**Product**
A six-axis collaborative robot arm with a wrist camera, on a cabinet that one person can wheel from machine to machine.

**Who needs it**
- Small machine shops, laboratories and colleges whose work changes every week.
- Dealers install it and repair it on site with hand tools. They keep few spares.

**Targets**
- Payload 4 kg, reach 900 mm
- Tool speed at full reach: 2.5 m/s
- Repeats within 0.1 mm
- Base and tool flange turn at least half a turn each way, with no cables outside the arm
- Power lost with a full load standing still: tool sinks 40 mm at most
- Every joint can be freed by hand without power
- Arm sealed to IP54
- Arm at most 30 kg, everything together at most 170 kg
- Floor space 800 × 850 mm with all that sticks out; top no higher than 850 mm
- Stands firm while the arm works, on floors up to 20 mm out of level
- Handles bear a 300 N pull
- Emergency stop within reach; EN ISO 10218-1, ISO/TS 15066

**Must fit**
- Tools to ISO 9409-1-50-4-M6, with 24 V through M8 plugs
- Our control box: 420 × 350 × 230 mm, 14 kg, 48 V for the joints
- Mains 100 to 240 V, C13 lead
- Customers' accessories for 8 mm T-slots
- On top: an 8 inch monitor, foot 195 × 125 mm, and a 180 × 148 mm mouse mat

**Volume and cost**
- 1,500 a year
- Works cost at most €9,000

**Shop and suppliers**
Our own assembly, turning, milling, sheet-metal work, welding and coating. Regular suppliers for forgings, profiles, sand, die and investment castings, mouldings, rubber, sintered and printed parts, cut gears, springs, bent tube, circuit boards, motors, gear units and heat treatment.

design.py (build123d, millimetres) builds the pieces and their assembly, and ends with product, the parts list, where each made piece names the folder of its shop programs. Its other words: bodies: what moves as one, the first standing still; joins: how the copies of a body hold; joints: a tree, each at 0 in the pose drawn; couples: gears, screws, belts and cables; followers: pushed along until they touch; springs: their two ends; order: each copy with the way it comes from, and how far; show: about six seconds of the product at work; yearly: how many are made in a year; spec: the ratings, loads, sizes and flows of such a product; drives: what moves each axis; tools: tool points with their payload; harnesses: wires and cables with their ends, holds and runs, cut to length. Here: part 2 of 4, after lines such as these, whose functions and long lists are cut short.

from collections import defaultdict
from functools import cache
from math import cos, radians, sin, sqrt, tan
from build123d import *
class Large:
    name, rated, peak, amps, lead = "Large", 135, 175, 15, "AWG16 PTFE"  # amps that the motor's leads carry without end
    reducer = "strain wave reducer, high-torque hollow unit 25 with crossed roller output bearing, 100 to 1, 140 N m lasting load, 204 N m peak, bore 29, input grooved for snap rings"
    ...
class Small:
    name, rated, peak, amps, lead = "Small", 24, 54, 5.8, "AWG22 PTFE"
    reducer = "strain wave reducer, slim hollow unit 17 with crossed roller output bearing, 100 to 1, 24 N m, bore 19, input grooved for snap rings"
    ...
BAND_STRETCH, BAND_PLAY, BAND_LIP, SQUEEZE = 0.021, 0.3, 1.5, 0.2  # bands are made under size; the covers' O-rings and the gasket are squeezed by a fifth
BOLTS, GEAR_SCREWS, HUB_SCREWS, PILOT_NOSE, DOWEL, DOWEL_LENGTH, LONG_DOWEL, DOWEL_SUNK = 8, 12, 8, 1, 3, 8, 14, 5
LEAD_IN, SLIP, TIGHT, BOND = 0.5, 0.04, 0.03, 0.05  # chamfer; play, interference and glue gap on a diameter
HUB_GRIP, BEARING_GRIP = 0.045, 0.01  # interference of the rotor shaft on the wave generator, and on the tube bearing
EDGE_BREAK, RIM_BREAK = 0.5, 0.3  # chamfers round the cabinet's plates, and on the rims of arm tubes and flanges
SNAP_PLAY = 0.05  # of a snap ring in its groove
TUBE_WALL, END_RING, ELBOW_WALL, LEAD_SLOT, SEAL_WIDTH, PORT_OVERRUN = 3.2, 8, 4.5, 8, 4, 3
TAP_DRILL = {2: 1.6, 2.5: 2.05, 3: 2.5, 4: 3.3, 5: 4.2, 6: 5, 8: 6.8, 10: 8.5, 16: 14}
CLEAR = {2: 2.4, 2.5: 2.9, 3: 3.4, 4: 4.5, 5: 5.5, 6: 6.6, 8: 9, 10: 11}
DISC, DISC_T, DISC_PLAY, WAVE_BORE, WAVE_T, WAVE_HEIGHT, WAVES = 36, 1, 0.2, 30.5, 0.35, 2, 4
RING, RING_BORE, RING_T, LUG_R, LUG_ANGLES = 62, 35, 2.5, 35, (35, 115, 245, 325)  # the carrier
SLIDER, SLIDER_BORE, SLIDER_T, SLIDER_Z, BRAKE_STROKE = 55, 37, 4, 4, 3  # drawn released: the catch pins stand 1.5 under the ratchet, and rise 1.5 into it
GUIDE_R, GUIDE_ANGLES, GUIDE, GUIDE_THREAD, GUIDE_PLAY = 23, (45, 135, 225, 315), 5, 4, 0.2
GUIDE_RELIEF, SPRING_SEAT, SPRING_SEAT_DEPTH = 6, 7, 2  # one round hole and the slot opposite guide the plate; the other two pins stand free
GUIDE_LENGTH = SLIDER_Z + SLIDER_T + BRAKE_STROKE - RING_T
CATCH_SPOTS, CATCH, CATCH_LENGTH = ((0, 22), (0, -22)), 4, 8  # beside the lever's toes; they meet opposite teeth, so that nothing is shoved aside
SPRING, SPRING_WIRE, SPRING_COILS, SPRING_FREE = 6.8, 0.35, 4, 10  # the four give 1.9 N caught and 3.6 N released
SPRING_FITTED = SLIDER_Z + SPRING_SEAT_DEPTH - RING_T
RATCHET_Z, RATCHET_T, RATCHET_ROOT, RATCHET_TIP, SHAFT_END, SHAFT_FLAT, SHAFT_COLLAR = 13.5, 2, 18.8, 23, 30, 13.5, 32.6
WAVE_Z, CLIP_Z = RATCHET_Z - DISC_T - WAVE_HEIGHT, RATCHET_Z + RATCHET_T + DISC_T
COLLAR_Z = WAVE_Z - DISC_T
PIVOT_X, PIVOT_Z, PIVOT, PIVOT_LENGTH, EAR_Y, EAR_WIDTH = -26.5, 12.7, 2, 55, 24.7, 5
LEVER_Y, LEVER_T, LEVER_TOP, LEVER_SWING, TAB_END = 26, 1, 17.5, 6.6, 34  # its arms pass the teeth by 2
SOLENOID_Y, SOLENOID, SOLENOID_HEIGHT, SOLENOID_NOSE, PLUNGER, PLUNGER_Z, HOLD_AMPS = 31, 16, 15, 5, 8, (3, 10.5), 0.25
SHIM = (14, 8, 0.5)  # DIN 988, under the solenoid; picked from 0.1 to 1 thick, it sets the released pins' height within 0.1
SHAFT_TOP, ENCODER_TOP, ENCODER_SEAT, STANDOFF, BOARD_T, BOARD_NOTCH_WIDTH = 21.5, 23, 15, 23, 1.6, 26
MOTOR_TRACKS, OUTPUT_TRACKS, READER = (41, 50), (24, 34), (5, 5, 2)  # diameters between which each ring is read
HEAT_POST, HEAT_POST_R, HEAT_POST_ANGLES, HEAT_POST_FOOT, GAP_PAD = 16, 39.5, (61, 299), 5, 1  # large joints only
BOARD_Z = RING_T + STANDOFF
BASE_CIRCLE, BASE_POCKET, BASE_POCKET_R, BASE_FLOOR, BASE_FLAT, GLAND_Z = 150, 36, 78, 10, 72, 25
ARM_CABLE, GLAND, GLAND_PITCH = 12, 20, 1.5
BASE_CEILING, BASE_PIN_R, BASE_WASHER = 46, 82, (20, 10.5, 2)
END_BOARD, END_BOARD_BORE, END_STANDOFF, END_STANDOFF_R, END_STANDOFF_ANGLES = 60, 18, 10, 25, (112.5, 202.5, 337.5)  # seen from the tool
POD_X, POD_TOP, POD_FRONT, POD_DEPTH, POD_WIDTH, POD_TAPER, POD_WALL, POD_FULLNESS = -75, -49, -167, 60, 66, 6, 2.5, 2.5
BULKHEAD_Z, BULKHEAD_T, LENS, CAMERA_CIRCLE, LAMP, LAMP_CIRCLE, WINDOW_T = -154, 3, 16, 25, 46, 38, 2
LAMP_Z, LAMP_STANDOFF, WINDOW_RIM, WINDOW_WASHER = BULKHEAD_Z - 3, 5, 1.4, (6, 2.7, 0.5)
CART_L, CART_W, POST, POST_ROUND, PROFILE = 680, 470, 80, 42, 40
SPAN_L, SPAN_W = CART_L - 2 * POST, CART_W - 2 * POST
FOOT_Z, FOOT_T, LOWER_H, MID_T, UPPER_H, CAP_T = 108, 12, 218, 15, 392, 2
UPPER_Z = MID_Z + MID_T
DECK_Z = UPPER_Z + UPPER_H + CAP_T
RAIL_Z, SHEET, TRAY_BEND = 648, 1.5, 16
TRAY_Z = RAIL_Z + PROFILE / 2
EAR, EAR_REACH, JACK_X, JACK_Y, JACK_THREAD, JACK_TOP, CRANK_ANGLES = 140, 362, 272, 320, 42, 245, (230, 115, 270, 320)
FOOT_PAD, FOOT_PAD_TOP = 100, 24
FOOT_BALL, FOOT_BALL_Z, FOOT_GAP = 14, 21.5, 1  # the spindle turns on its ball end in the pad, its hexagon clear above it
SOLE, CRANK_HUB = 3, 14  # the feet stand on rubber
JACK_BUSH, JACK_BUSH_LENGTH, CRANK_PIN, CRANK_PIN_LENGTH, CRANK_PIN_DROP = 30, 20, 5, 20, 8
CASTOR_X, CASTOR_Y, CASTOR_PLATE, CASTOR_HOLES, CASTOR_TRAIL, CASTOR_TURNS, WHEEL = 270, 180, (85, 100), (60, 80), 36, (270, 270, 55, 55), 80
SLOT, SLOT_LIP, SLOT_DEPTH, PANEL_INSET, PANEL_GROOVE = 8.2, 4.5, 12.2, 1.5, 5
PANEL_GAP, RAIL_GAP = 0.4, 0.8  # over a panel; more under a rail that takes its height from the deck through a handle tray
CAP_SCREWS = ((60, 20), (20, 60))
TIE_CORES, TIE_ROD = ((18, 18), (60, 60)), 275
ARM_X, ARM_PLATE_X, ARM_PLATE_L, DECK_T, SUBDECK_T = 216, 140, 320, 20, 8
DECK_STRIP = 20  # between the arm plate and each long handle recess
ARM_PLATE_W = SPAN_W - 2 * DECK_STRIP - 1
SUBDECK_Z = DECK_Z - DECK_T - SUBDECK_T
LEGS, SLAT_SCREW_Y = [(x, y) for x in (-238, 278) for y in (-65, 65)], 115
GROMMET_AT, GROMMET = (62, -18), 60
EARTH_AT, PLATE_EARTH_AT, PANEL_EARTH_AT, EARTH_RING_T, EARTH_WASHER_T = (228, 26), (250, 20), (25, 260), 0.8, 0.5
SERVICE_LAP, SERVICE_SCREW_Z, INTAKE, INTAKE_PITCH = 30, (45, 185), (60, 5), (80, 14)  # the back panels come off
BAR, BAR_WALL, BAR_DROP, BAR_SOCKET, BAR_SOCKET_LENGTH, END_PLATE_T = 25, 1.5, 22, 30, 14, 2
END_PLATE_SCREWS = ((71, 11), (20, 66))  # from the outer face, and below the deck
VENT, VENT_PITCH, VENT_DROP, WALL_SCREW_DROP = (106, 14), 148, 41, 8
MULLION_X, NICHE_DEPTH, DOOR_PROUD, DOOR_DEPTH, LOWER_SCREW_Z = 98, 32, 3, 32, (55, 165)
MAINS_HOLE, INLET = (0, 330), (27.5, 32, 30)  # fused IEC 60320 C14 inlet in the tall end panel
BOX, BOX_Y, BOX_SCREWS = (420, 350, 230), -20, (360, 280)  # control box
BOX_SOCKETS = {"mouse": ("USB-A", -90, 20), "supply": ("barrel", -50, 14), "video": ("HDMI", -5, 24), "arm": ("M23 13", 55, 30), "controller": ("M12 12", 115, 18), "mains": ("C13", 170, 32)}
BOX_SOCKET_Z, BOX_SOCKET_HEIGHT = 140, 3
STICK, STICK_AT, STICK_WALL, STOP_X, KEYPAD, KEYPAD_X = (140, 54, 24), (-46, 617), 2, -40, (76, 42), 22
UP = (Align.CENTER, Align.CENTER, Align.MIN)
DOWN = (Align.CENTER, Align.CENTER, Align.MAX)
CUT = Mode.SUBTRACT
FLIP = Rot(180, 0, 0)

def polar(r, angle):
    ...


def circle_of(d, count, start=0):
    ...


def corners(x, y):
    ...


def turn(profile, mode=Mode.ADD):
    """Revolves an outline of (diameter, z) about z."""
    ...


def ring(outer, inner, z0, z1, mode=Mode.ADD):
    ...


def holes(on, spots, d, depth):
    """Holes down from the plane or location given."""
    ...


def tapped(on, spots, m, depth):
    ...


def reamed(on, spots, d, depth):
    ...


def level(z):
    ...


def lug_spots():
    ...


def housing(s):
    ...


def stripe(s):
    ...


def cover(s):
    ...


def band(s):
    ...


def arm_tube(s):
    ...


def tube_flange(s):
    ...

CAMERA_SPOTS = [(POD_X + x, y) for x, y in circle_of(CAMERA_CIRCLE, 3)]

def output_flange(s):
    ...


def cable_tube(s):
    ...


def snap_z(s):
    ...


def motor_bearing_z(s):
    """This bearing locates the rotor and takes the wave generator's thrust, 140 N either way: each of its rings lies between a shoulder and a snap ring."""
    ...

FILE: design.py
def reducer_case(s):
    """Outer ring of the crossed roller bearing, circular spline and input cover."""
    z, seat, front = motor_bearing_z(s), s.motor_bearing[1], s.gear_seat - s.gear_flange_t
    with BuildPart() as part:
        turn([(s.hub + 0.9, front), (s.gear_flange, front), (s.gear_flange, s.gear_seat), (s.gear_body - SLIP, s.gear_seat), (s.gear_body - SLIP, s.gear_end - 0.8), (s.gear_body - 1.6, s.gear_end),
              (seat, s.gear_end), (seat, z), (seat - 3, z), (seat - 3, z - 1), (s.cam + 0.9, z - 1), (s.cam + 0.9, s.gear_seat + 4), (s.hub + 0.9, s.gear_seat + 4)])
        ring(s.bore_groove, seat - 1, snap_z(s), snap_z(s) + s.snap_t + SNAP_PLAY, CUT)
        holes(level(s.gear_seat), circle_of(s.gear_circle, GEAR_SCREWS), CLEAR[s.gear_screw], s.gear_flange_t)
    return part.part


def hub_thread(s):
    return s.hub_screw_length - s.web + 2


def reducer_output(s):
    """Inner ring of the crossed roller bearing, with the flexspline."""
    with BuildPart() as part:
        turn([(s.input_d + 5, s.hub_face), (s.hub - 1, s.hub_face), (s.hub, s.hub_face + 0.5), (s.hub, s.gear_seat + 3.7), (s.input_d + 0.9, s.gear_seat + 3.7),
              (s.input_d + 0.9, s.hub_face + 2), (s.input_d + 5, s.hub_face + 2)])
        holes(level(s.hub_face) * FLIP, circle_of(s.hub_circle, HUB_SCREWS), s.hub_screw, hub_thread(s))
    return part.part


def bearing_relief(s):
    return (s.tube_bearing[0] + s.tube_bearing[1]) / 2 + 1


def wave_generator(s):  # the oval cam and its thin bearing are drawn round
    z, start = motor_bearing_z(s), s.hub_face + 3
    with BuildPart() as part:
        turn([(s.input_bore, start), (s.input_d, start), (s.input_d, s.gear_seat + 5), (s.cam, s.gear_seat + 5), (s.cam, z - 2), (s.input_d + 3, z - 2), (s.input_d + 3, z), (s.input_d, z),
              (s.input_d, s.input_end - 0.5), (s.input_d - 1, s.input_end), (bearing_relief(s), s.input_end), (bearing_relief(s), s.input_end - 1), (s.input_bore, s.input_end - 1)])
        ring(s.input_d + 1, s.shaft_groove, snap_z(s), snap_z(s) + s.snap_t + SNAP_PLAY, CUT)
    return part.part


def bearing_ring(size, outer):  # balls, cage and shields are left out
    bore, outside, width = size
    middle = (bore + outside) / 2
    with BuildPart() as part:
        ring(*((outside, middle + 0.1) if outer else (middle, bore)), 0, width)
    return part.part


def shaft_seal(s):
    bore, outside, _ = s.motor_bearing
    with BuildPart() as part:
        turn([(outside, 0), (outside, SEAL_WIDTH), (bore + 2, SEAL_WIDTH), (bore, 1.5), (bore, 1), (bore + 2, 1), (bore + 3.5, SEAL_WIDTH - 1.2), (outside - 3, SEAL_WIDTH - 1.2), (outside - 3, 0)])
    return part.part


def stator(s):
    with BuildPart() as part:
        ring(s.stator, s.stator_bore, 0, s.stack)
        with PolarLocations(s.stator_bore / 2, 18):
            Box(2.4, 1.2, s.stack, align=UP, mode=CUT)
    return part.part


def end_winding(s):
    outer, inner = s.stator - 2 * s.stator_rim, s.stator_bore + 2.6
    with BuildPart() as part:
        turn([(inner, 0), (outer, 0), (outer, s.winding - 1.3), (outer - 2.6, s.winding), (inner + 2.6, s.winding), (inner, s.winding - 1.3)])
    return part.part


def rotor(s):
    with BuildPart() as part:
        ring(s.stator_bore - 1.2, s.rotor_bore, -2, s.stack + 2)
        with Locations((0, 0, -2)):
            with PolarLocations(s.stator_bore / 2, 20):
                Box(5, 0.5, s.stack + 4, align=UP, mode=CUT)
    return part.part


def shaft_outside(s):
    """From the encoder's end to the collar that the rotor stands on."""
    seat, low, high = s.rotor_bore - BOND, s.stack_z - 2, max(s.input_end + s.tube_bearing[2], s.stack_z + s.stack) + 3
    return [(SHAFT_END - 1, s.deck + SHAFT_TOP), (SHAFT_END, s.deck + SHAFT_TOP - LEAD_IN), (SHAFT_END, s.deck + COLLAR_Z), (SHAFT_COLLAR, s.deck + COLLAR_Z),
            (SHAFT_COLLAR, high), *([(seat - 1, high)] if s is Large else []), (seat, high - LEAD_IN), (seat, low), (s.rotor_bore + 3, low), (s.rotor_bore + 3, s.gear_end + 1)]


def shaft_inside(s, stock=0):
    """Both seats are ground; stock is what the lathe leaves on their diameters."""
    grip, seat, width = s.input_d - HUB_GRIP - stock, s.tube_bearing[1] - BEARING_GRIP - stock, s.tube_bearing[2]
    return [(grip + stock + 1, s.gear_end + 1), (grip, s.gear_end + 1 + LEAD_IN + stock / 2), (grip, s.input_end),
            (seat + stock + 0.6, s.input_end), (seat, s.input_end + 0.3 + stock / 2), (seat, s.input_end + width),
            (bearing_relief(s), s.input_end + width), (bearing_relief(s), s.input_end + width + 1), (s.shaft_bore, s.input_end + width + 1), (s.shaft_bore, s.deck + SHAFT_TOP)]


CLIP_GROOVE, CLIP_T = 28.6, 1.5  # DIN 471, 30 x 1.5


def rotor_shaft(s):
    with BuildPart() as part:
        turn(shaft_outside(s) + shaft_inside(s))
        ring(SHAFT_END + 1, CLIP_GROOVE, s.deck + CLIP_Z, s.deck + CLIP_Z + CLIP_T + 0.1, CUT)
        with Locations(*[(side * (SHAFT_FLAT + 5), 0, s.deck + COLLAR_Z) for side in (1, -1)]):  # the flats drive the friction discs
            Box(10, SHAFT_END, SHAFT_TOP, align=UP, mode=CUT)
    return part.part


def make_circlip():
    with BuildPart() as part:
        with BuildSketch():
            with Locations((0, 0.6)):
                Circle(CLIP_GROOVE / 2 + 2.9)
            with Locations((-4.6, -16), (4.6, -16)):
                Circle(2.6)
                Circle(1, mode=CUT)
            Circle(CLIP_GROOVE / 2, mode=CUT)
            Rectangle(4.4, 30, align=(Align.CENTER, Align.MAX), mode=CUT)
        extrude(amount=CLIP_T)
    return part.part


# ---------------------------------------------------------------- brake
def guide_spots():
    return [polar(GUIDE_R, a) for a in GUIDE_ANGLES]


def make_friction_disc():
    with BuildPart() as part:
        with BuildSketch():
            Circle(DISC / 2)
            with BuildSketch(mode=CUT) as bore:
                Circle((SHAFT_END + DISC_PLAY) / 2)
                Rectangle(2 * SHAFT_FLAT + DISC_PLAY, DISC, mode=Mode.INTERSECT)
                fillet(bore.vertices(), 1)
        extrude(amount=DISC_T)
    return part.part


def wave_washer(s):
    """As far as it is squeezed in this size of joint."""
    rise = (WAVE_HEIGHT - s.wave_washers * WAVE_T) / 2
    rims = [Edge.make_spline([(*polar(d / 2, a), rise + rise * cos(radians(WAVES * a))) for a in range(0, 360, 9)], periodic=True) for d in (WAVE_BORE, DISC)]
    with BuildPart() as part:
        extrude(Face.make_surface_from_curves(*rims), WAVE_T, dir=(0, 0, 1))
    return part.part


EAR_TOP, EAR_BEND = PIVOT_Z + 2.8, 2.5
EAR_ROOT = EAR_Y - RING_T - EAR_BEND


def carrier_outline():
    with BuildSketch() as outline:
        Circle(RING / 2)
        for angle in LUG_ANGLES:
            SlotCenterPoint(polar(LUG_R - 3, angle), polar(LUG_R, angle), 8.4)
        with Locations((PIVOT_X - 1.5, 0)):
            with GridLocations(0, 2 * (EAR_ROOT + 4), 1, 2):
                Rectangle(EAR_WIDTH + 6, 10, mode=CUT)  # bend reliefs
        with Locations((PIVOT_X, 0)):
            Rectangle(EAR_WIDTH, 2 * EAR_ROOT)
        Circle(RING_BORE / 2, mode=CUT)
        with Locations(*lug_spots()):
            Circle(CLEAR[3] / 2, mode=CUT)
    return outline.sketch


def channel(on, width, depth, t, radius, length):
    """A bent U with its back on the plane's x axis, drawn both ways along the plane's normal."""
    with BuildSketch(on) as section:
        for inset, mode in ((0, Mode.ADD), (t, CUT)):
            with Locations((0, depth)):
                RectangleRounded(width - 2 * inset, 2 * (depth - inset), radius + t - inset, mode=mode)
        Rectangle(width, depth, align=(Align.CENTER, Align.MIN), mode=Mode.INTERSECT)
    extrude(section.sketch, length / 2, both=True)


PIVOT_LINE = Pos(PIVOT_X, -LEVER_Y, PIVOT_Z) * Rot(90, 0, 0)


def make_brake_carrier():
    with BuildPart() as part:
        extrude(carrier_outline(), RING_T)
        holes(level(RING_T), guide_spots(), GUIDE_THREAD, RING_T)
        channel(Plane.YZ.offset(PIVOT_X), 2 * EAR_Y, EAR_TOP, RING_T, EAR_BEND, EAR_WIDTH)
        holes(PIVOT_LINE, [(0, 0)], PIVOT - 0.02, 2 * LEVER_Y)
    return part.part


def make_sliding_plate():
    with BuildPart() as part:
        ring(SLIDER, SLIDER_BORE, 0, SLIDER_T)
        holes(level(SLIDER_T), guide_spots()[:1], GUIDE + GUIDE_PLAY, SLIDER_T)
        with BuildSketch():
            with Locations(guide_spots()[2]):
                SlotOverall(GUIDE_RELIEF, GUIDE + GUIDE_PLAY, rotation=GUIDE_ANGLES[2])
        extrude(amount=SLIDER_T, mode=CUT)
        holes(level(SLIDER_T), guide_spots()[1::2], GUIDE_RELIEF, SLIDER_T)
        holes(level(SPRING_SEAT_DEPTH), guide_spots(), SPRING_SEAT, SPRING_SEAT_DEPTH)
        holes(level(SLIDER_T), CATCH_SPOTS, CATCH - TIGHT, SLIDER_T)
    return part.part


def make_ratchet():
    with BuildPart() as part:
        with BuildSketch() as outline:
            Circle(RATCHET_ROOT)
            with PolarLocations(0, 4, 45):
                Polygon((RATCHET_ROOT - 2, -3.5), (RATCHET_TIP, -2), (RATCHET_TIP, 2), (RATCHET_ROOT - 2, 3.5), align=None)
            fillet([v for v in outline.vertices() if abs(v.Y) > 1], 0.8)
            Circle((SHAFT_END + DISC_PLAY) / 2, mode=CUT)
        extrude(amount=RATCHET_T)
    return part.part


LEVER_LOW, LEVER_TOE = SLIDER_Z + SLIDER_T + 2, 3


def lever_arm():
    """Side view of an arm, up to where the bends begin."""
    with BuildSketch() as side:
        with Locations((PIVOT_X - EAR_WIDTH / 2, LEVER_LOW)):
            Rectangle(EAR_WIDTH / 2 - PIVOT_X + LEVER_TOE, LEVER_TOP - 2 * LEVER_T - LEVER_LOW, align=Align.MIN)
        with Locations((0, SLIDER_Z + SLIDER_T + LEVER_TOE - 0.5)):
            Circle(LEVER_TOE - 0.5)
    return side.sketch


def make_brake_lever():
    with BuildPart() as tab:  # the solenoid presses here
        channel(Plane((0, LEVER_Y - LEVER_T + 20, LEVER_TOP), x_dir=(0, -1, 0), z_dir=(1, 0, 0)), 40, 3 * LEVER_T, LEVER_T, LEVER_T, 2 * LEVER_TOE)
        split(bisect_by=Plane.XZ.offset(-TAB_END))
    with BuildPart() as part:
        channel(Plane((PIVOT_X, 0, LEVER_TOP), x_dir=(0, -1, 0), z_dir=(1, 0, 0)), 2 * LEVER_Y, 3 * LEVER_T, LEVER_T, LEVER_T, EAR_WIDTH)
        for offset in (-LEVER_Y, LEVER_Y - LEVER_T):
            extrude(Plane.XZ.offset(offset) * lever_arm(), LEVER_T, dir=(0, -1, 0))
        add(tab.part)
        holes(PIVOT_LINE, [(0, 0)], PIVOT + 0.1, 2 * LEVER_Y)
    return part.part


def make_guide_pin():
    with BuildPart() as part:
        turn([(0, -RING_T), (GUIDE_THREAD, -RING_T), (GUIDE_THREAD, 0), (GUIDE, 0), (GUIDE, GUIDE_LENGTH), (GUIDE + 3, GUIDE_LENGTH), (GUIDE + 3, GUIDE_LENGTH + 1.5), (0, GUIDE_LENGTH + 1.5)])
        hexagon(2.5, GUIDE_LENGTH - 0.5, 2, CUT)
    return part.part


def make_brake_spring():  # a coil spring, drawn as a tube of its fitted length
    with BuildPart() as part:
        ring(SPRING, SPRING - 2 * SPRING_WIRE, 0, SPRING_FITTED)
    return part.part


def make_solenoid():
    pole, roof = PLUNGER_Z[0], PLUNGER_Z[1] + BRAKE_STROKE
    with BuildPart() as part:
        turn([(2.6, -SOLENOID_NOSE), (8, -SOLENOID_NOSE), (8, 0), (SOLENOID, 0), (SOLENOID, SOLENOID_HEIGHT), (2.6, SOLENOID_HEIGHT),
              (2.6, roof), (PLUNGER + 0.2, roof), (PLUNGER + 0.2, pole), (2.6, pole)])
    return part.part


def make_solenoid_plunger():
    """A thumb on its cap frees the brake, while the other hand carries the link."""
    tip, cap, (low, high) = LEVER_TOP - BOARD_Z - BOARD_T - SHIM[2], SOLENOID_HEIGHT + 0.2, PLUNGER_Z
    with BuildPart() as part:
        turn([(0, tip), (0.5, tip), (2.5, tip + 1), (2.5, low), (PLUNGER, low), (PLUNGER, high), (2.5, high), (2.5, cap), (9, cap), (8, cap + 0.8), (0, cap + 0.8)])
    return part.part


# ---------------------------------------------------------------- encoders and drive boards
SET_SCREW = (2.5, 6)
SET_SCREW_AT = Pos(-SHAFT_FLAT - SET_SCREW[1], 0, (CLIP_Z + CLIP_T + SHAFT_TOP) / 2) * Rot(0, -90, 0)
READER_SPOTS = [(-sum(tracks) / 4, 0) for tracks in (MOTOR_TRACKS, OUTPUT_TRACKS)]  # on one radius, each head square to its tracks


def make_motor_encoder_ring():
    (inner, outer), low = MOTOR_TRACKS, CLIP_Z + CLIP_T
    with BuildPart() as part:
        turn([(SHAFT_END + SLIP, low), (inner + 2, low), (inner + 2, ENCODER_TOP - 1.8), (outer, ENCODER_TOP - 1.8), (outer, ENCODER_TOP),
              (inner, ENCODER_TOP), (inner, SHAFT_TOP), (SHAFT_END + SLIP, SHAFT_TOP)])
        holes(SET_SCREW_AT * level(3), [(0, 0)], SET_SCREW[0], SET_SCREW[1] + 3)
    return part.part


def output_encoder_ring(s):
    hub, outer = s.shaft_bore - 1, OUTPUT_TRACKS[1]
    with BuildPart() as part:
        turn([(s.tube_tip, ENCODER_SEAT), (hub, ENCODER_SEAT), (hub, SHAFT_TOP + 0.5), (outer, SHAFT_TOP + 0.5), (outer, ENCODER_TOP), (s.tube_tip, ENCODER_TOP)])
    return part.part


HEAT_POST_HEIGHT = BOARD_Z - (1 - SQUEEZE) * GAP_PAD


def make_heat_post():
    """Leads the drive board's heat through a gap pad into the housing."""
    with BuildPart() as part:
        ring(HEAT_POST, CLEAR[3], 0, HEAT_POST_HEIGHT)
        holes(level(HEAT_POST_HEIGHT), [(0, 0)], 6, HEAT_POST_HEIGHT - HEAT_POST_FOOT)
    return part.part


def make_encoder_reader():
    with BuildPart() as part:
        Box(*READER, align=DOWN)
    return part.part


def drive_board(s):
    with BuildPart() as part:
        with BuildSketch():
            Circle(s.board / 2)
            Circle(s.tube_tip / 2 + 0.75, mode=CUT)
            with Locations((s.board_notch + 15, 0)):  # the cables from the port come up here
                RectangleRounded(30, BOARD_NOTCH_WIDTH, 4, mode=CUT)
            for angle in s.pillar_angles:
                SlotCenterPoint(polar(s.pillar_r + 5, angle), polar(s.pillar_r, angle), 9, mode=CUT)
        extrude(amount=BOARD_T)
        holes(level(BOARD_T), lug_spots(), 3.2, BOARD_T)
        holes(level(BOARD_T), [(0, SOLENOID_Y)], 8.2, BOARD_T)
    return part.part


# ---------------------------------------------------------------- standard and bought parts
HEADS = {2.5: (4.5, 2), 3: (5.5, 2.5), 4: (7, 3), 5: (8.5, 4), 6: (10, 5), 8: (13, 6), 10: (16, 8)}  # ISO 4762: head, key


def hexagon(flats, z, height, mode=Mode.ADD):
    with BuildSketch(Plane.XY.offset(z)) as outline:
        RegularPolygon(flats / 2, 6, major_radius=False, rotation=30)
    extrude(outline.sketch, height, mode=mode)


def shank(m, length):
    return [(0, -length), (0.76 * m, -length), (m, 0.12 * m - length), (m, 0)]


def cap_screw(m, length):
    head, key = HEADS[m]
    with BuildPart() as part:
        turn(shank(m, length) + [(head, 0), (head, 0.9 * m), (0.9 * head, m), (0, m)])
        hexagon(key, 0.45 * m, m, CUT)
    return part.part


def button_screw(m, length):
    with BuildPart() as part:
        turn(shank(m, length) + [(1.9 * m, 0), (1.9 * m, 0.08 * m), (1.6 * m, 0.3 * m), (0.85 * m, 0.55 * m), (0, 0.55 * m)])
        hexagon(0.5 * m + 0.5, 0.15 * m, m, CUT)
    return part.part


def make_tapping_screw():
    with BuildPart() as part:
        turn(shank(2.9, 9.5) + [(5.6, 0), (5.6, 1.4), (3.5, 2.4), (0, 2.4)])
        hexagon(2, 1, 2, CUT)
    return part.part


def countersunk_screw(m, length):
    with BuildPart() as part:
        turn(shank(m, length)[:3] + [(m, -0.62 * m), (2.24 * m, 0), (0, 0)])
        hexagon({3: 2, 8: 5}[m], -0.45 * m, m, CUT)
    return part.part


def hexagon_screw(s):
    flats, height = {5: (8, 3.5), 3: (5.5, 2)}[s.bolt]
    with BuildPart() as part:
        turn(shank(s.bolt, s.bolt_length) + [(0, 0)])
        hexagon(flats, 0, height)
    return part.part


def make_tie_rod():
    with BuildPart() as part:
        turn(shank(8, TIE_ROD) + [(0, 0)])
    return part.part


def make_earth_stud():
    with BuildPart() as part:
        turn([(d, -z) for d, z in shank(4, 10)] + [(0, 0)])
    return part.part


STANDOFFS = {LAMP_STANDOFF: (2.5, 6), END_STANDOFF: (3, 6), STANDOFF: (3, 8), 45: (3, 6), 50: (3, 6), 60: (3, 6)}  # for each length: thread, stud


def standoff(length):
    m, stud = STANDOFFS[length]
    with BuildPart() as part:
        turn(shank(m, stud) + [(0, 0)])
        hexagon(HEADS[m][0], 0, length)
        holes(level(length), [(0, 0)], m, min(length - 1, 6))
    return part.part


def make_set_screw():
    with BuildPart() as part:
        turn(shank(*SET_SCREW) + [(0, 0)])
        hexagon(1.3, -2, 2, CUT)
    return part.part


TIE_REACH = 4.2  # from the pillar's axis to the bundle


def cable_tie(bundle):
    """Crossed once: one loop round a pillar, one round the bundle."""
    with BuildPart() as part:
        ring(7.8, 6.4, -1.25, 1.25)
        with Locations((0, 5.2, 0)):
            Box(4.5, 3.6, 4.5)
        with Locations((-TIE_REACH, 0, 0)):
            Box(1.8, 2.4, 2.4)
        with Locations(Pos(-TIE_REACH - bundle / 2, 0) * Rot(90, 0, 0)):
            Cylinder(bundle / 2 + 0.7, 2.5)
            Cylinder(bundle / 2, 2.5, mode=CUT)
    return part.part


def nut(m, flats, height):
    with BuildPart() as part:
        hexagon(flats, 0, height)
        holes(level(height), [(0, 0)], m, height)
    return part.part


def make_lock_nut_m8():
    with BuildPart() as part:
        add(nut(8, 13, 6.8))
        turn([(8, 6.8), (12.2, 6.8), (10.4, 9.2), (8, 9.2)])
    return part.part


def make_crank_pin():
    with BuildPart() as part:
        Cylinder(CRANK_PIN / 2, CRANK_PIN_LENGTH, align=DOWN)
        chamfer(part.edges().filter_by(GeomType.CIRCLE), 1, 0.5)
        Cylinder(CRANK_PIN / 2 - 1, CRANK_PIN_LENGTH, align=DOWN, mode=CUT)
        Box(0.6, CRANK_PIN, CRANK_PIN_LENGTH, align=(Align.CENTER, Align.MAX, Align.MAX), mode=CUT)
    return part.part


def pin(d, length):
    with BuildPart() as part:
        turn([(0, 0), (d - 0.4, 0), (d, 0.3), (d, length - 0.3), (d - 0.4, length), (0, length)])
    return part.part


def push_button(thread):
    with BuildPart() as part:
        turn([(0, -9), (thread, -9), (thread, 0), (thread + 5, 0), (thread + 5, 0.6), (thread + 3, 1.5), (thread, 1.5), (thread, 1), (thread - 1, 1), (thread - 1, 3), (0, 3)])
    return part.part


def make_tool_socket():
    with BuildPart() as part:
        turn([(0, -6), (8, -6), (8, 0), (9.5, 0), (9.5, 7), (8.5, 7.5), (0, 7.5)])
        hexagon(12, 0, 3)
    return part.part


def make_camera():
    with BuildPart() as part:
        turn([(0, -11), (LENS - 4, -11), (LENS - 3, -12), (LENS, -12), (LENS, 0), (31, 0), (31, 26), (0, 26)])
        holes(Pos(-POD_X, 0, 5), CAMERA_SPOTS, 3, 5)
    return part.part


def make_cable_gland():
    with BuildPart() as part:
        turn([(0, -8), (GLAND, -8), (GLAND, 10), (ARM_CABLE + 3, 15), (0, 15)])
        hexagon(24, 0, 3)
        hexagon(22, 4, 6)
        holes(level(15), [(0, 0)], ARM_CABLE, 23)
    return part.part


# ---------------------------------------------------------------- cabinet: profiles with 8 mm slots
CORNERS = [Pos(x, y) * Rot(0, 0, 90 * k) for k, (x, y) in enumerate(corners(CART_L / 2, CART_W / 2))]
SIDES = [(Pos(0, -CART_W / 2), SPAN_L), (Pos(CART_L / 2, 0) * Rot(0, 0, 90), SPAN_W), (Pos(0, CART_W / 2) * Rot(0, 0, 180), SPAN_L), (Pos(-CART_L / 2, 0) * Rot(0, 0, 270), SPAN_W)]
TIE_SPOTS, POST_SPOTS = ([tuple((c * Pos(core)).position)[:2] for c in CORNERS] for core in TIE_CORES)  # the inner ones lie over the castors, and take sunk screws
MULLION_AT = (MULLION_X, PROFILE / 2 - CART_W / 2)
CASTOR_SCREWS = corners(CASTOR_HOLES[0] / 2, CASTOR_HOLES[1] / 2)
CASTOR_SPOTS = [(x + u, y + v) for x, y in corners(CASTOR_X, CASTOR_Y) for u, v in CASTOR_SCREWS]
BOX_FEET = corners(BOX_SCREWS[0] / 2, BOX_SCREWS[1] / 2)
BOX_SPOTS = [(x, BOX_Y + y) for x, y in BOX_FEET]
ARM_PLATE_SPOTS = [(ARM_PLATE_X + x, y) for x in (-135, 0, 135) for y in (-120, 120)]
STRIP_Y, STRIP_SCREWS = (SPAN_W - DECK_STRIP) / 2, [(ARM_PLATE_X + x, 0) for x in (-135, 135)]
STRIP_SPOTS = [(x, y) for x, _ in STRIP_SCREWS for y in (-STRIP_Y, STRIP_Y)]
ARM_SPOTS = [(ARM_X + x, y) for x, y in circle_of(BASE_CIRCLE, 4, 45)]
ARM_PIN_SPOTS = [(ARM_X, -BASE_PIN_R), (ARM_X, BASE_PIN_R)]


def t_slots(mouths):
    """Slots that open toward +y of each location."""
    half = [(SLOT / 2, 0), (SLOT / 2, -SLOT_LIP), (10, -SLOT_LIP), (10, -8), (5.8, -SLOT_DEPTH)]
    with Locations(*mouths):
        Polygon(*half[::-1], *[(-x, y) for x, y in half], align=None, mode=CUT)


def profile_bar(length):
    with BuildPart() as part:
        with BuildSketch():
            RectangleRounded(PROFILE, PROFILE, 2)
            t_slots([Rot(0, 0, 90 * k) * Pos(0, PROFILE / 2) for k in range(4)])
            with Locations(*corners(15.2, 15.2)):
                Rectangle(5.5, 5.5, mode=CUT)
            Circle(TAP_DRILL[8] / 2, mode=CUT)
        extrude(amount=length)
    return part.part


def upright(length):
    with BuildPart() as part:
        add(profile_bar(length))
        for end in (FLIP, level(length)):
            holes(end, [(0, 0)], 8, 24)
    return part.part


def post(length, core):
    """The rounded corner profile; its outer corner lies on the origin."""
    wall, node = 3, POST - PROFILE / 2
    with BuildSketch() as hollow:
        with Locations((wall, wall)):
            Rectangle(POST - 2 * wall, POST - 2 * wall, align=Align.MIN)
        fillet(hollow.vertices().sort_by_distance((0, 0))[0], POST_ROUND - wall)
        with Locations((node + 7.5, 12.5), (12.5, node + 7.5)):
            Rectangle(PROFILE, PROFILE, mode=CUT)
        with Locations(*TIE_CORES):
            Circle(8, mode=CUT)
        with Locations((POST - 9, POST - 9)):
            Rectangle(24, wall, rotation=45, mode=CUT)
            Rectangle(12, 12, mode=CUT)
    with BuildPart() as part:
        with BuildSketch() as section:
            Rectangle(POST, POST, align=Align.MIN)
            fillet(section.vertices().sort_by_distance((0, 0))[0], POST_ROUND)
            add(hollow.sketch, mode=CUT)
            t_slots([Pos(node, 0) * Rot(0, 0, 180), Pos(0, node) * Rot(0, 0, 90), Pos(POST, PROFILE / 2) * Rot(0, 0, -90), Pos(PROFILE / 2, POST)])
            with Locations(Pos(POST, PANEL_INSET + SHEET / 2), Pos(PANEL_INSET + SHEET / 2, POST) * Rot(0, 0, 90)):
                Rectangle(2 * PANEL_GROOVE, SHEET + 0.4, mode=CUT)
            with Locations((node - 6.5, 23), Pos(23, node - 6.5) * Rot(0, 0, 90)):
                Rectangle(5, 14, mode=CUT)
            for spot, d in zip(TIE_CORES, (core, TAP_DRILL[8])):
                with Locations(spot):
                    Circle(d / 2, mode=CUT)
        extrude(amount=length)
    return part.part


POST_SCREW_SEATS = [Pos(POST, END_PLATE_SCREWS[0][0], UPPER_H + CAP_T - END_PLATE_SCREWS[0][1]) * Rot(0, 90, 0),
                    Pos(END_PLATE_SCREWS[0][0], POST, UPPER_H + CAP_T - END_PLATE_SCREWS[0][1]) * Rot(-90, 0, 0)]


def make_upper_post():
    with BuildPart() as part:
        add(post(UPPER_H, TAP_DRILL[8]))
        holes(level(20), TIE_CORES, 8, 20)
        tapped(level(UPPER_H), CAP_SCREWS, 3, 8)
        for seat in POST_SCREW_SEATS:
            tapped(seat, [(0, 0)], 4, 5.2)
    return part.part


def make_post_cap():
    with BuildPart() as part:
        with BuildSketch() as outline:
            Rectangle(POST, POST, align=Align.MIN)
            fillet(outline.vertices().sort_by_distance((0, 0))[0], POST_ROUND)
        extrude(amount=CAP_T)
        with Locations(*[(x, y, CAP_T) for x, y in CAP_SCREWS]):
            CounterSinkHole(CLEAR[3] / 2, 3.4, counter_sink_angle=90)
    return part.part


SLAT_CORE, SLAT_SIDE_Y = 14, 70
SLAT_ENDS = [Pos(0, -side * SPAN_W / 2, -WALL_SCREW_DROP) * Rot(side * 90, 0, 0) for side in (1, -1)]
SLAT_SIDE = Pos(-PROFILE / 2, 0, -WALL_SCREW_DROP) * Rot(0, -90, 0)


def make_deck_slat():
    with BuildPart() as part:
        with BuildSketch(Plane.XZ):
            RectangleRounded(PROFILE - 0.2, DECK_T, 1, align=(Align.CENTER, Align.MAX))
            t_slots([Pos(0, 0)])
            with Locations((-SLAT_CORE, -WALL_SCREW_DROP), (SLAT_CORE, -WALL_SCREW_DROP)):
                Circle(TAP_DRILL[4] / 2, mode=CUT)
            with Locations((-12.5, -15.5), (12.5, -15.5)):
                Rectangle(9, 4.5, mode=CUT)
        extrude(amount=SPAN_W / 2, both=True)
        holes(level(-SLOT_DEPTH), [(0, -SLAT_SCREW_Y), (0, SLAT_SCREW_Y)], 5, DECK_T)
        for end in SLAT_ENDS:
            holes(end, [(-SLAT_CORE, 0), (SLAT_CORE, 0)], 4, 8)
        holes(SLAT_SIDE, [(0, -SLAT_SIDE_Y), (0, SLAT_SIDE_Y)], 4, 13)
    return part.part


# ---------------------------------------------------------------- cabinet: plates and panels
def sink_post_screws():
    with Locations(*[Pos(spot) * FLIP for spot in POST_SPOTS]):
        CounterSinkHole(CLEAR[8] / 2, 9, counter_sink_angle=90)


def foot_plate_outline():
    with BuildSketch() as outline:
        Rectangle(CART_L + 8, 2 * EAR_REACH)
        with Locations((0, -EAR_REACH), (0, EAR_REACH)):
            RectangleRounded(CART_L + 8 - 2 * EAR, 2 * EAR_REACH - CART_W - 12, 50, mode=CUT)
        fillet([v for v in outline.vertices() if abs(v.Y) > EAR_REACH - 1], 15)
    return outline.sketch


def make_foot_plate():
    with BuildPart() as part:
        extrude(foot_plate_outline(), FOOT_T)
        chamfer(part.edges().filter_by(Plane.XY), EDGE_BREAK)
        holes(level(FOOT_T), [*TIE_SPOTS, MULLION_AT], CLEAR[8], FOOT_T)
        holes(level(FOOT_T), CASTOR_SPOTS, 8, FOOT_T)
        holes(level(FOOT_T), corners(JACK_X, JACK_Y), 17, FOOT_T)
        sink_post_screws()
    return part.part


def middle_plate_outline():
    with BuildSketch() as outline:
        RectangleRounded(CART_L + 4, CART_W + 4, POST_ROUND + 2)
    return outline.sketch

def make_middle_plate():
    with BuildPart() as part:
        extrude(middle_plate_outline(), MID_T)
        chamfer(part.edges().filter_by(Plane.XY), EDGE_BREAK)
        holes(level(MID_T), [*TIE_SPOTS, MULLION_AT, *LEGS, *BOX_SPOTS], CLEAR[8], MID_T)
        tapped(level(MID_T), [PLATE_EARTH_AT], 4, 9)
        sink_post_screws()
    return part.part


SLAT_XS = [PROFILE * (k + 0.5) - SPAN_L / 2 for k in range(6)]
SLAT_SPOTS = [(x, y) for x in SLAT_XS for y in (-SLAT_SCREW_Y, SLAT_SCREW_Y)]


def make_subdeck():
    with BuildPart() as part:
        with BuildSketch():
            with Locations((PROFILE / 2, 0)):
                RectangleRounded(SPAN_L + PROFILE - 2, SPAN_W - 2, 3)
        extrude(amount=SUBDECK_T)
        holes(level(SUBDECK_T), [GROMMET_AT], GROMMET + 10, SUBDECK_T)
        holes(level(SUBDECK_T), SLAT_SPOTS + STRIP_SPOTS, CLEAR[5], SUBDECK_T)
        holes(level(SUBDECK_T), [EARTH_AT], 4, SUBDECK_T)
        holes(level(SUBDECK_T), ARM_PLATE_SPOTS, CLEAR[8], SUBDECK_T)
        with Locations(*[(x, y, SUBDECK_T) for x, y in LEGS]):
            CounterSinkHole(CLEAR[8] / 2, 9, counter_sink_angle=90)
    return part.part


def strip_edge_seats():
    return [Pos(x, -DECK_STRIP / 2, DECK_T - WALL_SCREW_DROP) * Rot(90, 0, 0) for x in wall_screws(SPAN_L)[1:]]


def make_deck_strip():
    with BuildPart() as part:
        with Locations((ARM_PLATE_X, 0)):
            Box(ARM_PLATE_L - 1, DECK_STRIP, DECK_T, align=UP)
        tapped(FLIP, STRIP_SCREWS, 5, 10)
        for seat in strip_edge_seats():
            holes(seat, [(0, 0)], 4, DECK_STRIP)
    return part.part


def arm_plate_outline():
    with BuildSketch() as outline:
        with Locations((ARM_PLATE_X, 0)):
            RectangleRounded(ARM_PLATE_L - 1, ARM_PLATE_W, 2 * EDGE_BREAK)
    return outline.sketch


def make_arm_plate():
    with BuildPart() as part:
        extrude(arm_plate_outline(), DECK_T)
        chamfer(part.edges().filter_by(Plane.XY), EDGE_BREAK)
        holes(level(DECK_T), [GROMMET_AT], GROMMET, DECK_T)
        holes(level(DECK_T), ARM_SPOTS, 10, DECK_T)
        reamed(level(DECK_T), ARM_PIN_SPOTS, 6 - TIGHT, 11)
        tapped(FLIP, ARM_PLATE_SPOTS, 8, 14)
    return part.part


def panel(span, height, gap=PANEL_GAP, inlet=False):
    with BuildPart() as part:
        with BuildSketch():
            RectangleRounded(span + 2 * PANEL_GROOVE - 1, height - gap, 1, align=(Align.CENTER, Align.MIN))
            if inlet:
                with Locations(MAINS_HOLE):
                    RectangleRounded(*INLET[:2], 1, mode=CUT)
                with Locations(PANEL_EARTH_AT):
                    Circle(2, mode=CUT)
        extrude(amount=SHEET)
    return part.part


SERVICE_SPOTS = [(side * (SPAN_L + PROFILE) / 2, z) for side in (-1, 1) for z in SERVICE_SCREW_Z]


def service_panel(height, intake=False):
    with BuildPart() as part:
        with BuildSketch():
            RectangleRounded(SPAN_L + 2 * SERVICE_LAP, height - 1, 3, align=(Align.CENTER, Align.MIN))
            with Locations(*SERVICE_SPOTS):
                Circle(CLEAR[4] / 2, mode=CUT)
            if intake:  # the control box draws its air here, and it leaves by the vents behind the handles
                with Locations((0, 60)):
                    with GridLocations(*INTAKE_PITCH, 5, 4):
                        SlotOverall(*INTAKE, mode=CUT)
        extrude(amount=SHEET)
    return part.part


UPPER_PANEL_H, TALL_PANEL_H = RAIL_Z - PROFILE / 2 - UPPER_Z, UPPER_H - PROFILE
DOOR_W, NICHE_W = SPAN_L / 2 + MULLION_X - PROFILE / 2, SPAN_L / 2 - MULLION_X - PROFILE / 2
NICHE_HOLE = (NICHE_W / 2 - 25, 35, 12)


def folded_panel(width, depth, screw_depth):
    with BuildPart() as part:
        channel(Plane.XY.offset(LOWER_H / 2), width, depth, SHEET, SHEET, LOWER_H - 4)
        for z in LOWER_SCREW_Z:
            holes(Pos(width / 2, screw_depth, z) * Rot(0, 90, 0), [(0, 0)], CLEAR[4], width)
    return part.part


def make_front_cover():
    return folded_panel(DOOR_W, DOOR_DEPTH, DOOR_PROUD + PROFILE / 2)


def make_niche_panel():
    with BuildPart() as part:
        add(folded_panel(NICHE_W, NICHE_DEPTH, NICHE_DEPTH - PROFILE / 2))
        holes(Pos(-NICHE_HOLE[0], 0, NICHE_HOLE[1]) * Rot(90, 0, 0), [(0, 0)], NICHE_HOLE[2], SHEET)
    return part.part


def wall_screws(span):
    edge = (SPAN_L - PROFILE) / 2 + SLAT_CORE
    return (-edge, PROFILE + SLAT_CORE, edge) if span == SPAN_L else (-SLAT_SIDE_Y, SLAT_SIDE_Y)


def floor_screws(span):
    return (-235, 0, 235) if span == SPAN_L else (-85, 85)


def handle_tray(span):
    """Floor and back wall of the recess behind a handle bar; y runs inward from the cabinet's face."""
    height = DECK_Z - TRAY_Z
    with BuildPart() as part:
        channel(Plane.YZ, 2 * POST, height, SHEET, TRAY_BEND, span - 0.6)
        split(bisect_by=Plane.XZ, keep=Keep.BOTTOM)
        holes(level(SHEET), [(x, PROFILE / 2) for x in floor_screws(span)], CLEAR[4], SHEET)
        wall = Pos(0, POST - SHEET, height) * Rot(90, 0, 0)
        holes(wall, [(x, -WALL_SCREW_DROP) for x in wall_screws(span)], CLEAR[4], SHEET)
        if span == SPAN_L:
            with BuildSketch(Plane(wall * Pos(0, -VENT_DROP))):
                with GridLocations(VENT_PITCH, 0, 3, 1):
                    RectangleRounded(*VENT, 3)
            extrude(amount=-SHEET, mode=CUT)
    return part.part


def make_bar_end_plate():
    with BuildPart() as part:
        with BuildSketch() as outline:
            Rectangle(POST - SHEET - 0.5, DECK_Z - TRAY_Z - SHEET - 0.5, align=Align.MIN)
            fillet(outline.vertices().sort_by_distance((0, 0))[-1], TRAY_BEND + 2)
        extrude(amount=END_PLATE_T)
        holes(level(END_PLATE_T), END_PLATE_SCREWS, CLEAR[4], END_PLATE_T)
    return part.part


def round_tube(outer, inner, length):
    with BuildPart() as part:
        ring(outer, inner, 0, length)
    return part.part


def bar_length(span):
    return span - 2 * END_PLATE_T - 0.6


# ---------------------------------------------------------------- cabinet: bought fittings
def slot_nut(m):
    half = [(3.9, 1.2), (3.9, 0), (6.75, 0), (6.75, -4), (4.35, -6.4)]
    with BuildPart() as part:
        with BuildSketch(Plane.YZ.offset(-8)):
            Polygon(*half[::-1], *[(-y, z) for y, z in half], align=None)
        extrude(amount=22, dir=(1, 0, 0))
        holes(level(1.2), [(0, 0)], m, 8)
    return part.part


BRACKET, BRACKET_T, BRACKET_HOLE = 38, 5, 24


def make_corner_bracket():
    with BuildPart() as part:
        with BuildSketch(Plane.XZ):
            Polygon((0, 0), (0, -BRACKET), (BRACKET_T, -BRACKET), (BRACKET, -BRACKET_T), (BRACKET, 0), align=None)
        extrude(amount=14, both=True)
        with Locations((BRACKET_T, 0, -BRACKET_T)):
            Box(BRACKET, 22, BRACKET, align=(Align.MIN, Align.CENTER, Align.MAX), mode=CUT)
        holes(level(0), [(BRACKET_HOLE, 0)], CLEAR[6], BRACKET_T)
        holes(Pos(BRACKET_T, 0, -BRACKET_HOLE) * Rot(0, 90, 0), [(0, 0)], CLEAR[6], BRACKET_T)
    return part.part


def make_hinge_leaf():
    """The niche has no door: only the frame's half of a lift-off hinge is fitted."""
    with BuildPart() as part:
        with Locations((0, 0, LOWER_SCREW_Z[0] - 12)):
            Box(2, PROFILE / 2 + 7, 165, align=(Align.MAX, Align.MIN, Align.MIN))
        for z, length in ((65, 70), (140, 65)):
            with Locations((-4.5, -1, z)):
                Cylinder(4.5, length, align=UP)
        for z in LOWER_SCREW_Z:
            holes(Pos(0, PROFILE / 2, z) * Rot(0, 90, 0), [(0, 0)], CLEAR[4], 2)
    return part.part


def make_castor_plate():
    with BuildPart() as part:
        with BuildSketch():
            RectangleRounded(*CASTOR_PLATE, 8)
        extrude(amount=-3)
        ring(64, 0, -8, -3)
        ring(12, 0, -15, -8)
        holes(level(0), CASTOR_SCREWS, CLEAR[8], 3)
    return part.part


AXLE = Pos(-CASTOR_TRAIL, 0, WHEEL / 2 - FOOT_Z) * Rot(90, 0, 0)


def make_castor_fork():
    with BuildPart() as part:
        with BuildSketch(Plane.XZ):
            Polygon((25, -13), (-30, -13), (-CASTOR_TRAIL - 12, WHEEL / 2 - FOOT_Z - 10), (-CASTOR_TRAIL + 10, WHEEL / 2 - FOOT_Z - 10), align=None)
        extrude(amount=21, both=True)
        with Locations((0, 0, -15.5)):
            Box(150, 37, 100, align=DOWN, mode=CUT)
        ring(64, 0, -15.5, -8.1)
        holes(level(0), [(0, 0)], 12.2, 16)
        with Locations(AXLE):
            Cylinder(5, 48)
    return part.part


def make_castor_wheel():
    half = [(10.2, 18.3), (22, 18.3), (26, 8), (WHEEL - 22, 8), (WHEEL - 20, 15), (WHEEL - 6, 15), (WHEEL, 10)]
    with BuildPart() as part:
        turn([(d, -z) for d, z in half] + half[::-1])
    return part.part


def make_foot_pad():
    with BuildPart() as part:
        turn([(0, SOLE), (FOOT_PAD, SOLE), (FOOT_PAD, 8), (88, 15), (36, FOOT_PAD_TOP), (0, FOOT_PAD_TOP)])
        with Locations(level(FOOT_BALL_Z)):
            Sphere(FOOT_BALL / 2, mode=CUT)
    return part.part


CRANK_PIN_AT = Pos(0, -CRANK_PIN_LENGTH / 2, -CRANK_PIN_DROP) * Rot(90, 0, 0)


def make_foot_spindle():
    low = FOOT_PAD_TOP + FOOT_GAP
    with BuildPart() as part:
        ring(16, 0, low, JACK_TOP)
        hexagon(24, low, JACK_THREAD - low)
        with Locations(level(FOOT_BALL_Z)):
            Sphere(FOOT_BALL / 2)
        holes(level(JACK_TOP) * CRANK_PIN_AT, [(0, 0)], CRANK_PIN, CRANK_PIN_LENGTH)
    return part.part


CRANK_GRIP = Pos(0, 0, 6) * Rot(0, 48, 0)


def make_crank_hub():
    with BuildPart() as part:
        turn([(16, -CRANK_HUB), (22, -CRANK_HUB), (22, 10), (18, 14), (0, 14), (0, 0), (16, 0)])
        with Locations(CRANK_GRIP):
            Cylinder(5, 30, align=UP)
        holes(CRANK_PIN_AT * level(2), [(0, 0)], CRANK_PIN, CRANK_PIN_LENGTH + 4)
    return part.part


def make_crank_grip():
    with BuildPart() as part:
        turn([(0, 30), (15, 30), (20, 62), (19, 72), (13, 76), (0, 76)])
    return part.part


def make_mains_inlet():
    with BuildPart() as part:
        with BuildSketch(Plane.XY.offset(SHEET)):
            RectangleRounded(INLET[0] - 0.4, INLET[1] - 0.4, 2.3)
        extrude(amount=-SHEET - INLET[2])
        with BuildSketch(Plane.XZ):  # catches
            Polygon((-INLET[0] / 2 - 0.7, 0), (-INLET[0] / 2 + 0.5, -7), (INLET[0] / 2 - 0.5, -7), (INLET[0] / 2 + 0.7, 0), align=None)
        extrude(amount=3, both=True)
        with Locations((0, 0, SHEET + 3)):
            Box(31, 36, 3, align=DOWN)
        with Locations((0, 5, SHEET + 3)):
            Box(24.5, 16.5, 17, align=DOWN, mode=CUT)
        with BuildSketch(Plane((0, -10.2, SHEET + 3))):  # fuse drawer
            Rectangle(24, 8)
            Rectangle(23, 7, mode=CUT)
        extrude(amount=-1.5, mode=CUT)
        with Locations((-7, 3, SHEET), (0, 7, SHEET), (7, 3, SHEET)):
            Box(2, 4, 15, align=DOWN)
    return part.part


def make_earth_lock_washer():  # its teeth bite through the paint
    with BuildPart() as part:
        ring(8, 4.3, 0, EARTH_WASHER_T)
        with PolarLocations(4, 11):
            Box(2, 0.5, EARTH_WASHER_T, align=UP, mode=CUT)
    return part.part


def make_deck_grommet():
    with BuildPart() as part:
        turn([(GROMMET - 4, -DECK_T - 4), (GROMMET - 2, -DECK_T - 4), (GROMMET + 0.8, -DECK_T - 0.1), (GROMMET - 0.2, -DECK_T - 0.1), (GROMMET - 0.2, 0),
              (GROMMET + 8, 0), (GROMMET + 6, 2), (GROMMET - 2, 2), (GROMMET - 4, 0)])
        with Locations((0, 0, -3)):  # slits let the catches give
            with PolarLocations(GROMMET / 2, 8):
                Box(8, 2, 2 * DECK_T, align=DOWN, mode=CUT)
    return part.part


def make_control_box():
    with BuildPart() as part:
        Box(*BOX, align=UP)
        fillet(part.edges().filter_by(Axis.Z), 8)
        holes(FLIP, BOX_FEET, 8, 18)
        for _, x, bezel in BOX_SOCKETS.values():
            with Locations((x, BOX[1] / 2, BOX_SOCKET_Z)):
                Box(bezel, 2 * BOX_SOCKET_HEIGHT, bezel)
    return part.part


# ---------------------------------------------------------------- hand controller; z points away from the panel
STICK_SEAM, STICK_SCREWS, MAGNET_SPOTS, MAGNET, STICK_CORD, STICK_BUSH = 6, ((-18, -18), (-18, 18), (52, -14), (52, 14)), ((-32, -1), (0, -1), (32, -1)), (22, 6), 6, 7.5
STICK_FEET = ((-40, -20), (36, -20))  # they bear on the panel under the magnets
# Two screws draw a steel saddle down on a rib of the front shell, and squeeze the cord's jacket from 6 to 5
SADDLE_X, SADDLE_PITCH, SADDLE_WIDTH, SADDLE_T, SADDLE_GRIP, SADDLE_RIB = -60, 16, 6, 0.8, 5, 1.4
SADDLE_Z, SADDLE_SPOTS = STICK_SEAM + STICK_CORD / 2, [(SADDLE_X, side * SADDLE_PITCH / 2) for side in (1, -1)]


def stick_form(inset, z0, z1, draft):
    with BuildPart() as part:
        with BuildSketch(Plane.XY.offset(z0)):
            RectangleRounded(STICK[0] - 2 * inset, STICK[1] - 2 * inset, 23 - inset)
        extrude(amount=z1 - z0, taper=draft)
        fillet(part.faces().sort_by(Axis.Z)[-1 if z1 > z0 else 0].edges(), 3 - inset)
    return part.part


def stick_front_room():
    with BuildPart() as room:
        add(stick_form(STICK_WALL, STICK_SEAM, STICK[2] - STICK_WALL, 2))
        with Locations(*[(x, y, STICK_SEAM) for x, y in STICK_SCREWS]):
            Cone(3, 3.2, STICK[2], align=UP, mode=CUT)
            Cone(1.17, 1, 15.5, align=UP)
        with BuildSketch(Plane((SADDLE_X, 0, SADDLE_Z))):
            Rectangle(SADDLE_RIB, SADDLE_PITCH)
        extrude(amount=STICK[2], taper=-0.6, mode=CUT)
        with Locations(*[(x, y, SADDLE_Z) for x, y in SADDLE_SPOTS]):
            Cone(3, 3.25, STICK[2], align=UP, mode=CUT)
            Cone(1.17, 1, 13, align=UP)
    return room.part


def make_controller_front():
    with BuildPart() as part:
        add(stick_form(0, STICK_SEAM, STICK[2], 2))
        add(stick_front_room(), mode=CUT)
        holes(level(STICK[2]), [(STOP_X, 0)], 16.2, STICK_WALL)
        holes(level(STICK[2]), [(KEYPAD_X, 0)], 12, STICK_WALL)
        holes(Pos(-STICK[0] / 2, 0, STICK_SEAM) * Rot(0, -90, 0), [(0, 0)], STICK_BUSH, 6)
    return part.part


def stick_back_room():
    with BuildPart() as room:
        add(stick_form(STICK_WALL, STICK_SEAM, STICK_WALL, 2))
        with Locations(*STICK_SCREWS):
            Cone(4.7, 4.5, STICK_SEAM, align=UP, mode=CUT)
        with Locations(*MAGNET_SPOTS):
            Cone(MAGNET[0] / 2 + 2, MAGNET[0] / 2 + 1.8, MAGNET[1] - PANEL_INSET + 1.3, align=UP, mode=CUT)
    return room.part


def make_controller_back():
    with BuildPart() as part:
        add(stick_form(0, STICK_SEAM, 0, 2))
        add(stick_back_room(), mode=CUT)
        with Locations(*STICK_SCREWS):
            Cone(3.2, 3.1, 3, align=UP, mode=CUT)
            Cone(1.75, 1.6, STICK_SEAM, align=UP, mode=CUT)
        with Locations(*MAGNET_SPOTS):
            Cone(MAGNET[0] / 2 + 0.2, MAGNET[0] / 2 + 0.1, MAGNET[1] - PANEL_INSET, align=UP, mode=CUT)
        with Locations(*STICK_FEET):
            Cone(1.2, 1.5, PANEL_INSET, align=DOWN)
        holes(Pos(-STICK[0] / 2, 0, STICK_SEAM) * Rot(0, -90, 0), [(0, 0)], STICK_BUSH, 6)
    return part.part


def make_cord_bush():
    """Its neck lies in the notches of the two shells, between its flanges."""
    with BuildPart() as part:
        turn([(0, 0), (STICK_BUSH + 1, 0), (STICK_BUSH + 2.5, 2.9), (STICK_BUSH, 2.9), (STICK_BUSH, 5.5), (0, 5.5)])
        with Locations((0, 0, 5.5)):
            Box(STICK_BUSH - 0.5, 12, 1.5, align=UP)
        holes(level(7), [(0, 0)], STICK_CORD, 7)
    return part.part


def make_cord_saddle():
    with BuildPart() as part:
        with BuildSketch():
            SlotCenterToCenter(SADDLE_PITCH, SADDLE_WIDTH, rotation=90)
        extrude(amount=SADDLE_T)
        for wall, mode in ((SADDLE_T, Mode.ADD), (0, CUT)):
            with BuildSketch(Plane.YZ):
                SlotOverall(2 * (SADDLE_GRIP + wall), STICK_CORD + 2 * wall, rotation=90)
                split(bisect_by=Plane.XZ, keep=Keep.BOTTOM)
            extrude(amount=SADDLE_WIDTH / 2, both=True, mode=mode)
        holes(Pos(-SADDLE_X, 0, SADDLE_T), SADDLE_SPOTS, 3.2, SADDLE_T)
    return part.part


def make_keypad():
    with BuildPart() as part:
        with BuildSketch():
            RectangleRounded(*KEYPAD, 14)
        extrude(amount=0.8)
        with GridLocations(22, 19, 3, 2):
            Cylinder(7.5, 1.4, align=UP)
    return part.part


def make_emergency_stop():
    with BuildPart() as part:
        turn([(0, -13), (16, -13), (16, 0), (40, 0), (40, 3), (36, 6), (12.2, 6), (12.2, -2), (0, -2)])
    return part.part


def make_emergency_stop_head():
    with BuildPart() as part:
        turn([(0, 2), (12, 2), (12, 10), (27, 10), (29, 22), (29, 25), (25, 27), (0, 27.5)])
    return part.part


# ---------------------------------------------------------------- what lies on the deck
MONITOR, SCREEN, MONITOR_TILT, MONITOR_LIFT = (205, 148, 22), (163, 118), 42, 20
MONITOR_FACE = Pos(0, 0, MONITOR_LIFT) * Rot(MONITOR_TILT, 0, 0) * Pos(0, MONITOR[1] / 2)
MONITOR_KEY, MONITOR_KEY_YS, SCREEN_BEVEL = (3, 9, 4), (22, 38, 54), 1.2
MAT = (180, 148, 2)


def make_monitor():
    with BuildPart() as part:
        with BuildSketch(Plane(MONITOR_FACE)):
            RectangleRounded(*MONITOR[:2], 9)
        extrude(amount=-MONITOR[2])
        chamfer(part.faces().sort_by(Plane(MONITOR_FACE).location.z_axis)[-1].edges(), 1.5)
        with Locations(MONITOR_FACE):
            Box(*SCREEN, 3, align=DOWN, mode=CUT)
            with Locations(*[(-MONITOR[0] / 2, y, -MONITOR[2] / 3) for y in MONITOR_KEY_YS]):
                Box(*MONITOR_KEY)
        with BuildSketch(Plane(MONITOR_FACE)):  # bevel round the screen
            Rectangle(*[size + 2 * SCREEN_BEVEL for size in SCREEN])
        extrude(amount=-2 * SCREEN_BEVEL, taper=45, mode=CUT)
        with BuildSketch(Plane.XY):
            RectangleRounded(MONITOR[0] - 10, 125, 8, align=(Align.CENTER, Align.MIN))
        extrude(amount=6)
        with BuildSketch(Plane.YZ):  # prop
            Polygon((112, 3), (120, 3), (92, 76), (86, 72), align=None)
        extrude(amount=35, both=True)
    return part.part


def make_monitor_screen():
    with BuildPart() as part:
        Box(*SCREEN, 1.5, align=UP)
    return part.part


def make_cork_mat():
    with BuildPart() as part:
        with BuildSketch():
            RectangleRounded(*MAT[:2], 7)
        extrude(amount=MAT[2])
    return part.part


def hand_rest(length, width, height):
    """A mouse's hump, highest a little behind its middle; the cord leaves toward +x."""
    with BuildPart() as part:
        for rise, size in ((0, 0.94), (0.2, 1), (0.45, 0.96), (0.7, 0.8), (0.9, 0.52), (1, 0.16)):
            with BuildSketch(Plane((-0.08 * length * rise**2, 0, rise * height))):
                Ellipse(size * length / 2, sqrt(size) * width / 2 * (0.6 + 0.4 * size) if size > 0.2 else size * width / 2)
        loft()
    return part.part


MOUSE, MOUSE_WAIST, SEAM, BALL_AT, BALL = (104, 60, 36), 12, 0.5, (16, 27, 32), 34


def make_mouse():
    with BuildPart() as part:
        add(hand_rest(*MOUSE))
        with BuildSketch(Plane.XY.offset(MOUSE_WAIST)):  # seams behind the two buttons and round the middle strip
            with Locations((18, 0)):
                Rectangle(SEAM, 2 * MOUSE[1])
            with Locations((22, 0)):
                Ellipse(38, 7.5)
                Ellipse(38 - SEAM, 7.5 - SEAM, mode=CUT)
        extrude(amount=MOUSE[2], mode=CUT)
        holes(level(MOUSE_WAIST + SEAM / 2), [(0, 0)], 2 * MOUSE[0], SEAM)  # seam between top and base
        add(level(SEAM) * hand_rest(*[size - 4 * SEAM for size in MOUSE]))
        with Locations(Pos(27, 0, 23) * Rot(90, 0, 0)):
            Cylinder(10, 6)
    return part.part


def make_trackball():
    with BuildPart() as part:
        add(hand_rest(132, 94, 46))
        with Locations(Pos(36, -10, 29) * Rot(90, 0, 0)):
            Cylinder(10, 6)
        with Locations(BALL_AT):
            Sphere(BALL / 2, mode=CUT)
    return part.part


def make_trackball_ball():
    with BuildPart() as part:
        Sphere(BALL / 2 - 0.05)
    return part.part


# ---------------------------------------------------------------- pieces that differ only in their sizes
def make_large_housing():
    return housing(Large)


def make_large_stripe():
    return stripe(Large)


def make_large_cover():
    return cover(Large)


def make_large_joint_band():
    return band(Large)


def make_large_tube_flange():
    return tube_flange(Large)


def make_large_output_flange():
    return output_flange(Large)


def make_large_cable_tube():
    return cable_tube(Large)


def make_large_rotor_shaft():
    return rotor_shaft(Large)


def make_large_drive_board():
    return drive_board(Large)


def make_small_housing():
    return housing(Small)


def make_small_stripe():
    return stripe(Small)


def make_small_cover():
    return cover(Small)


def make_small_joint_band():
    return band(Small)


def make_small_tube_flange():
    return tube_flange(Small)


def make_small_output_flange():
    return output_flange(Small)


def make_small_cable_tube():
    return cable_tube(Small)


def make_small_rotor_shaft():
    return rotor_shaft(Small)


def make_small_drive_board():
    return drive_board(Small)


def make_upper_arm():
    return arm_tube(Large)


def make_forearm():
    return arm_tube(Small)


def make_jack_bush():
    return round_tube(JACK_BUSH, 16, JACK_BUSH_LENGTH)


def make_lower_post():
    with BuildPart() as part:
        add(post(LOWER_H, CLEAR[8]))
        holes(level(20), TIE_CORES[1:], 8, 20)
    return part.part


def make_mullion():
    return upright(LOWER_H)


def make_deck_leg():
    return upright(SUBDECK_Z - UPPER_Z)


def make_long_rail():
    return profile_bar(SPAN_L)
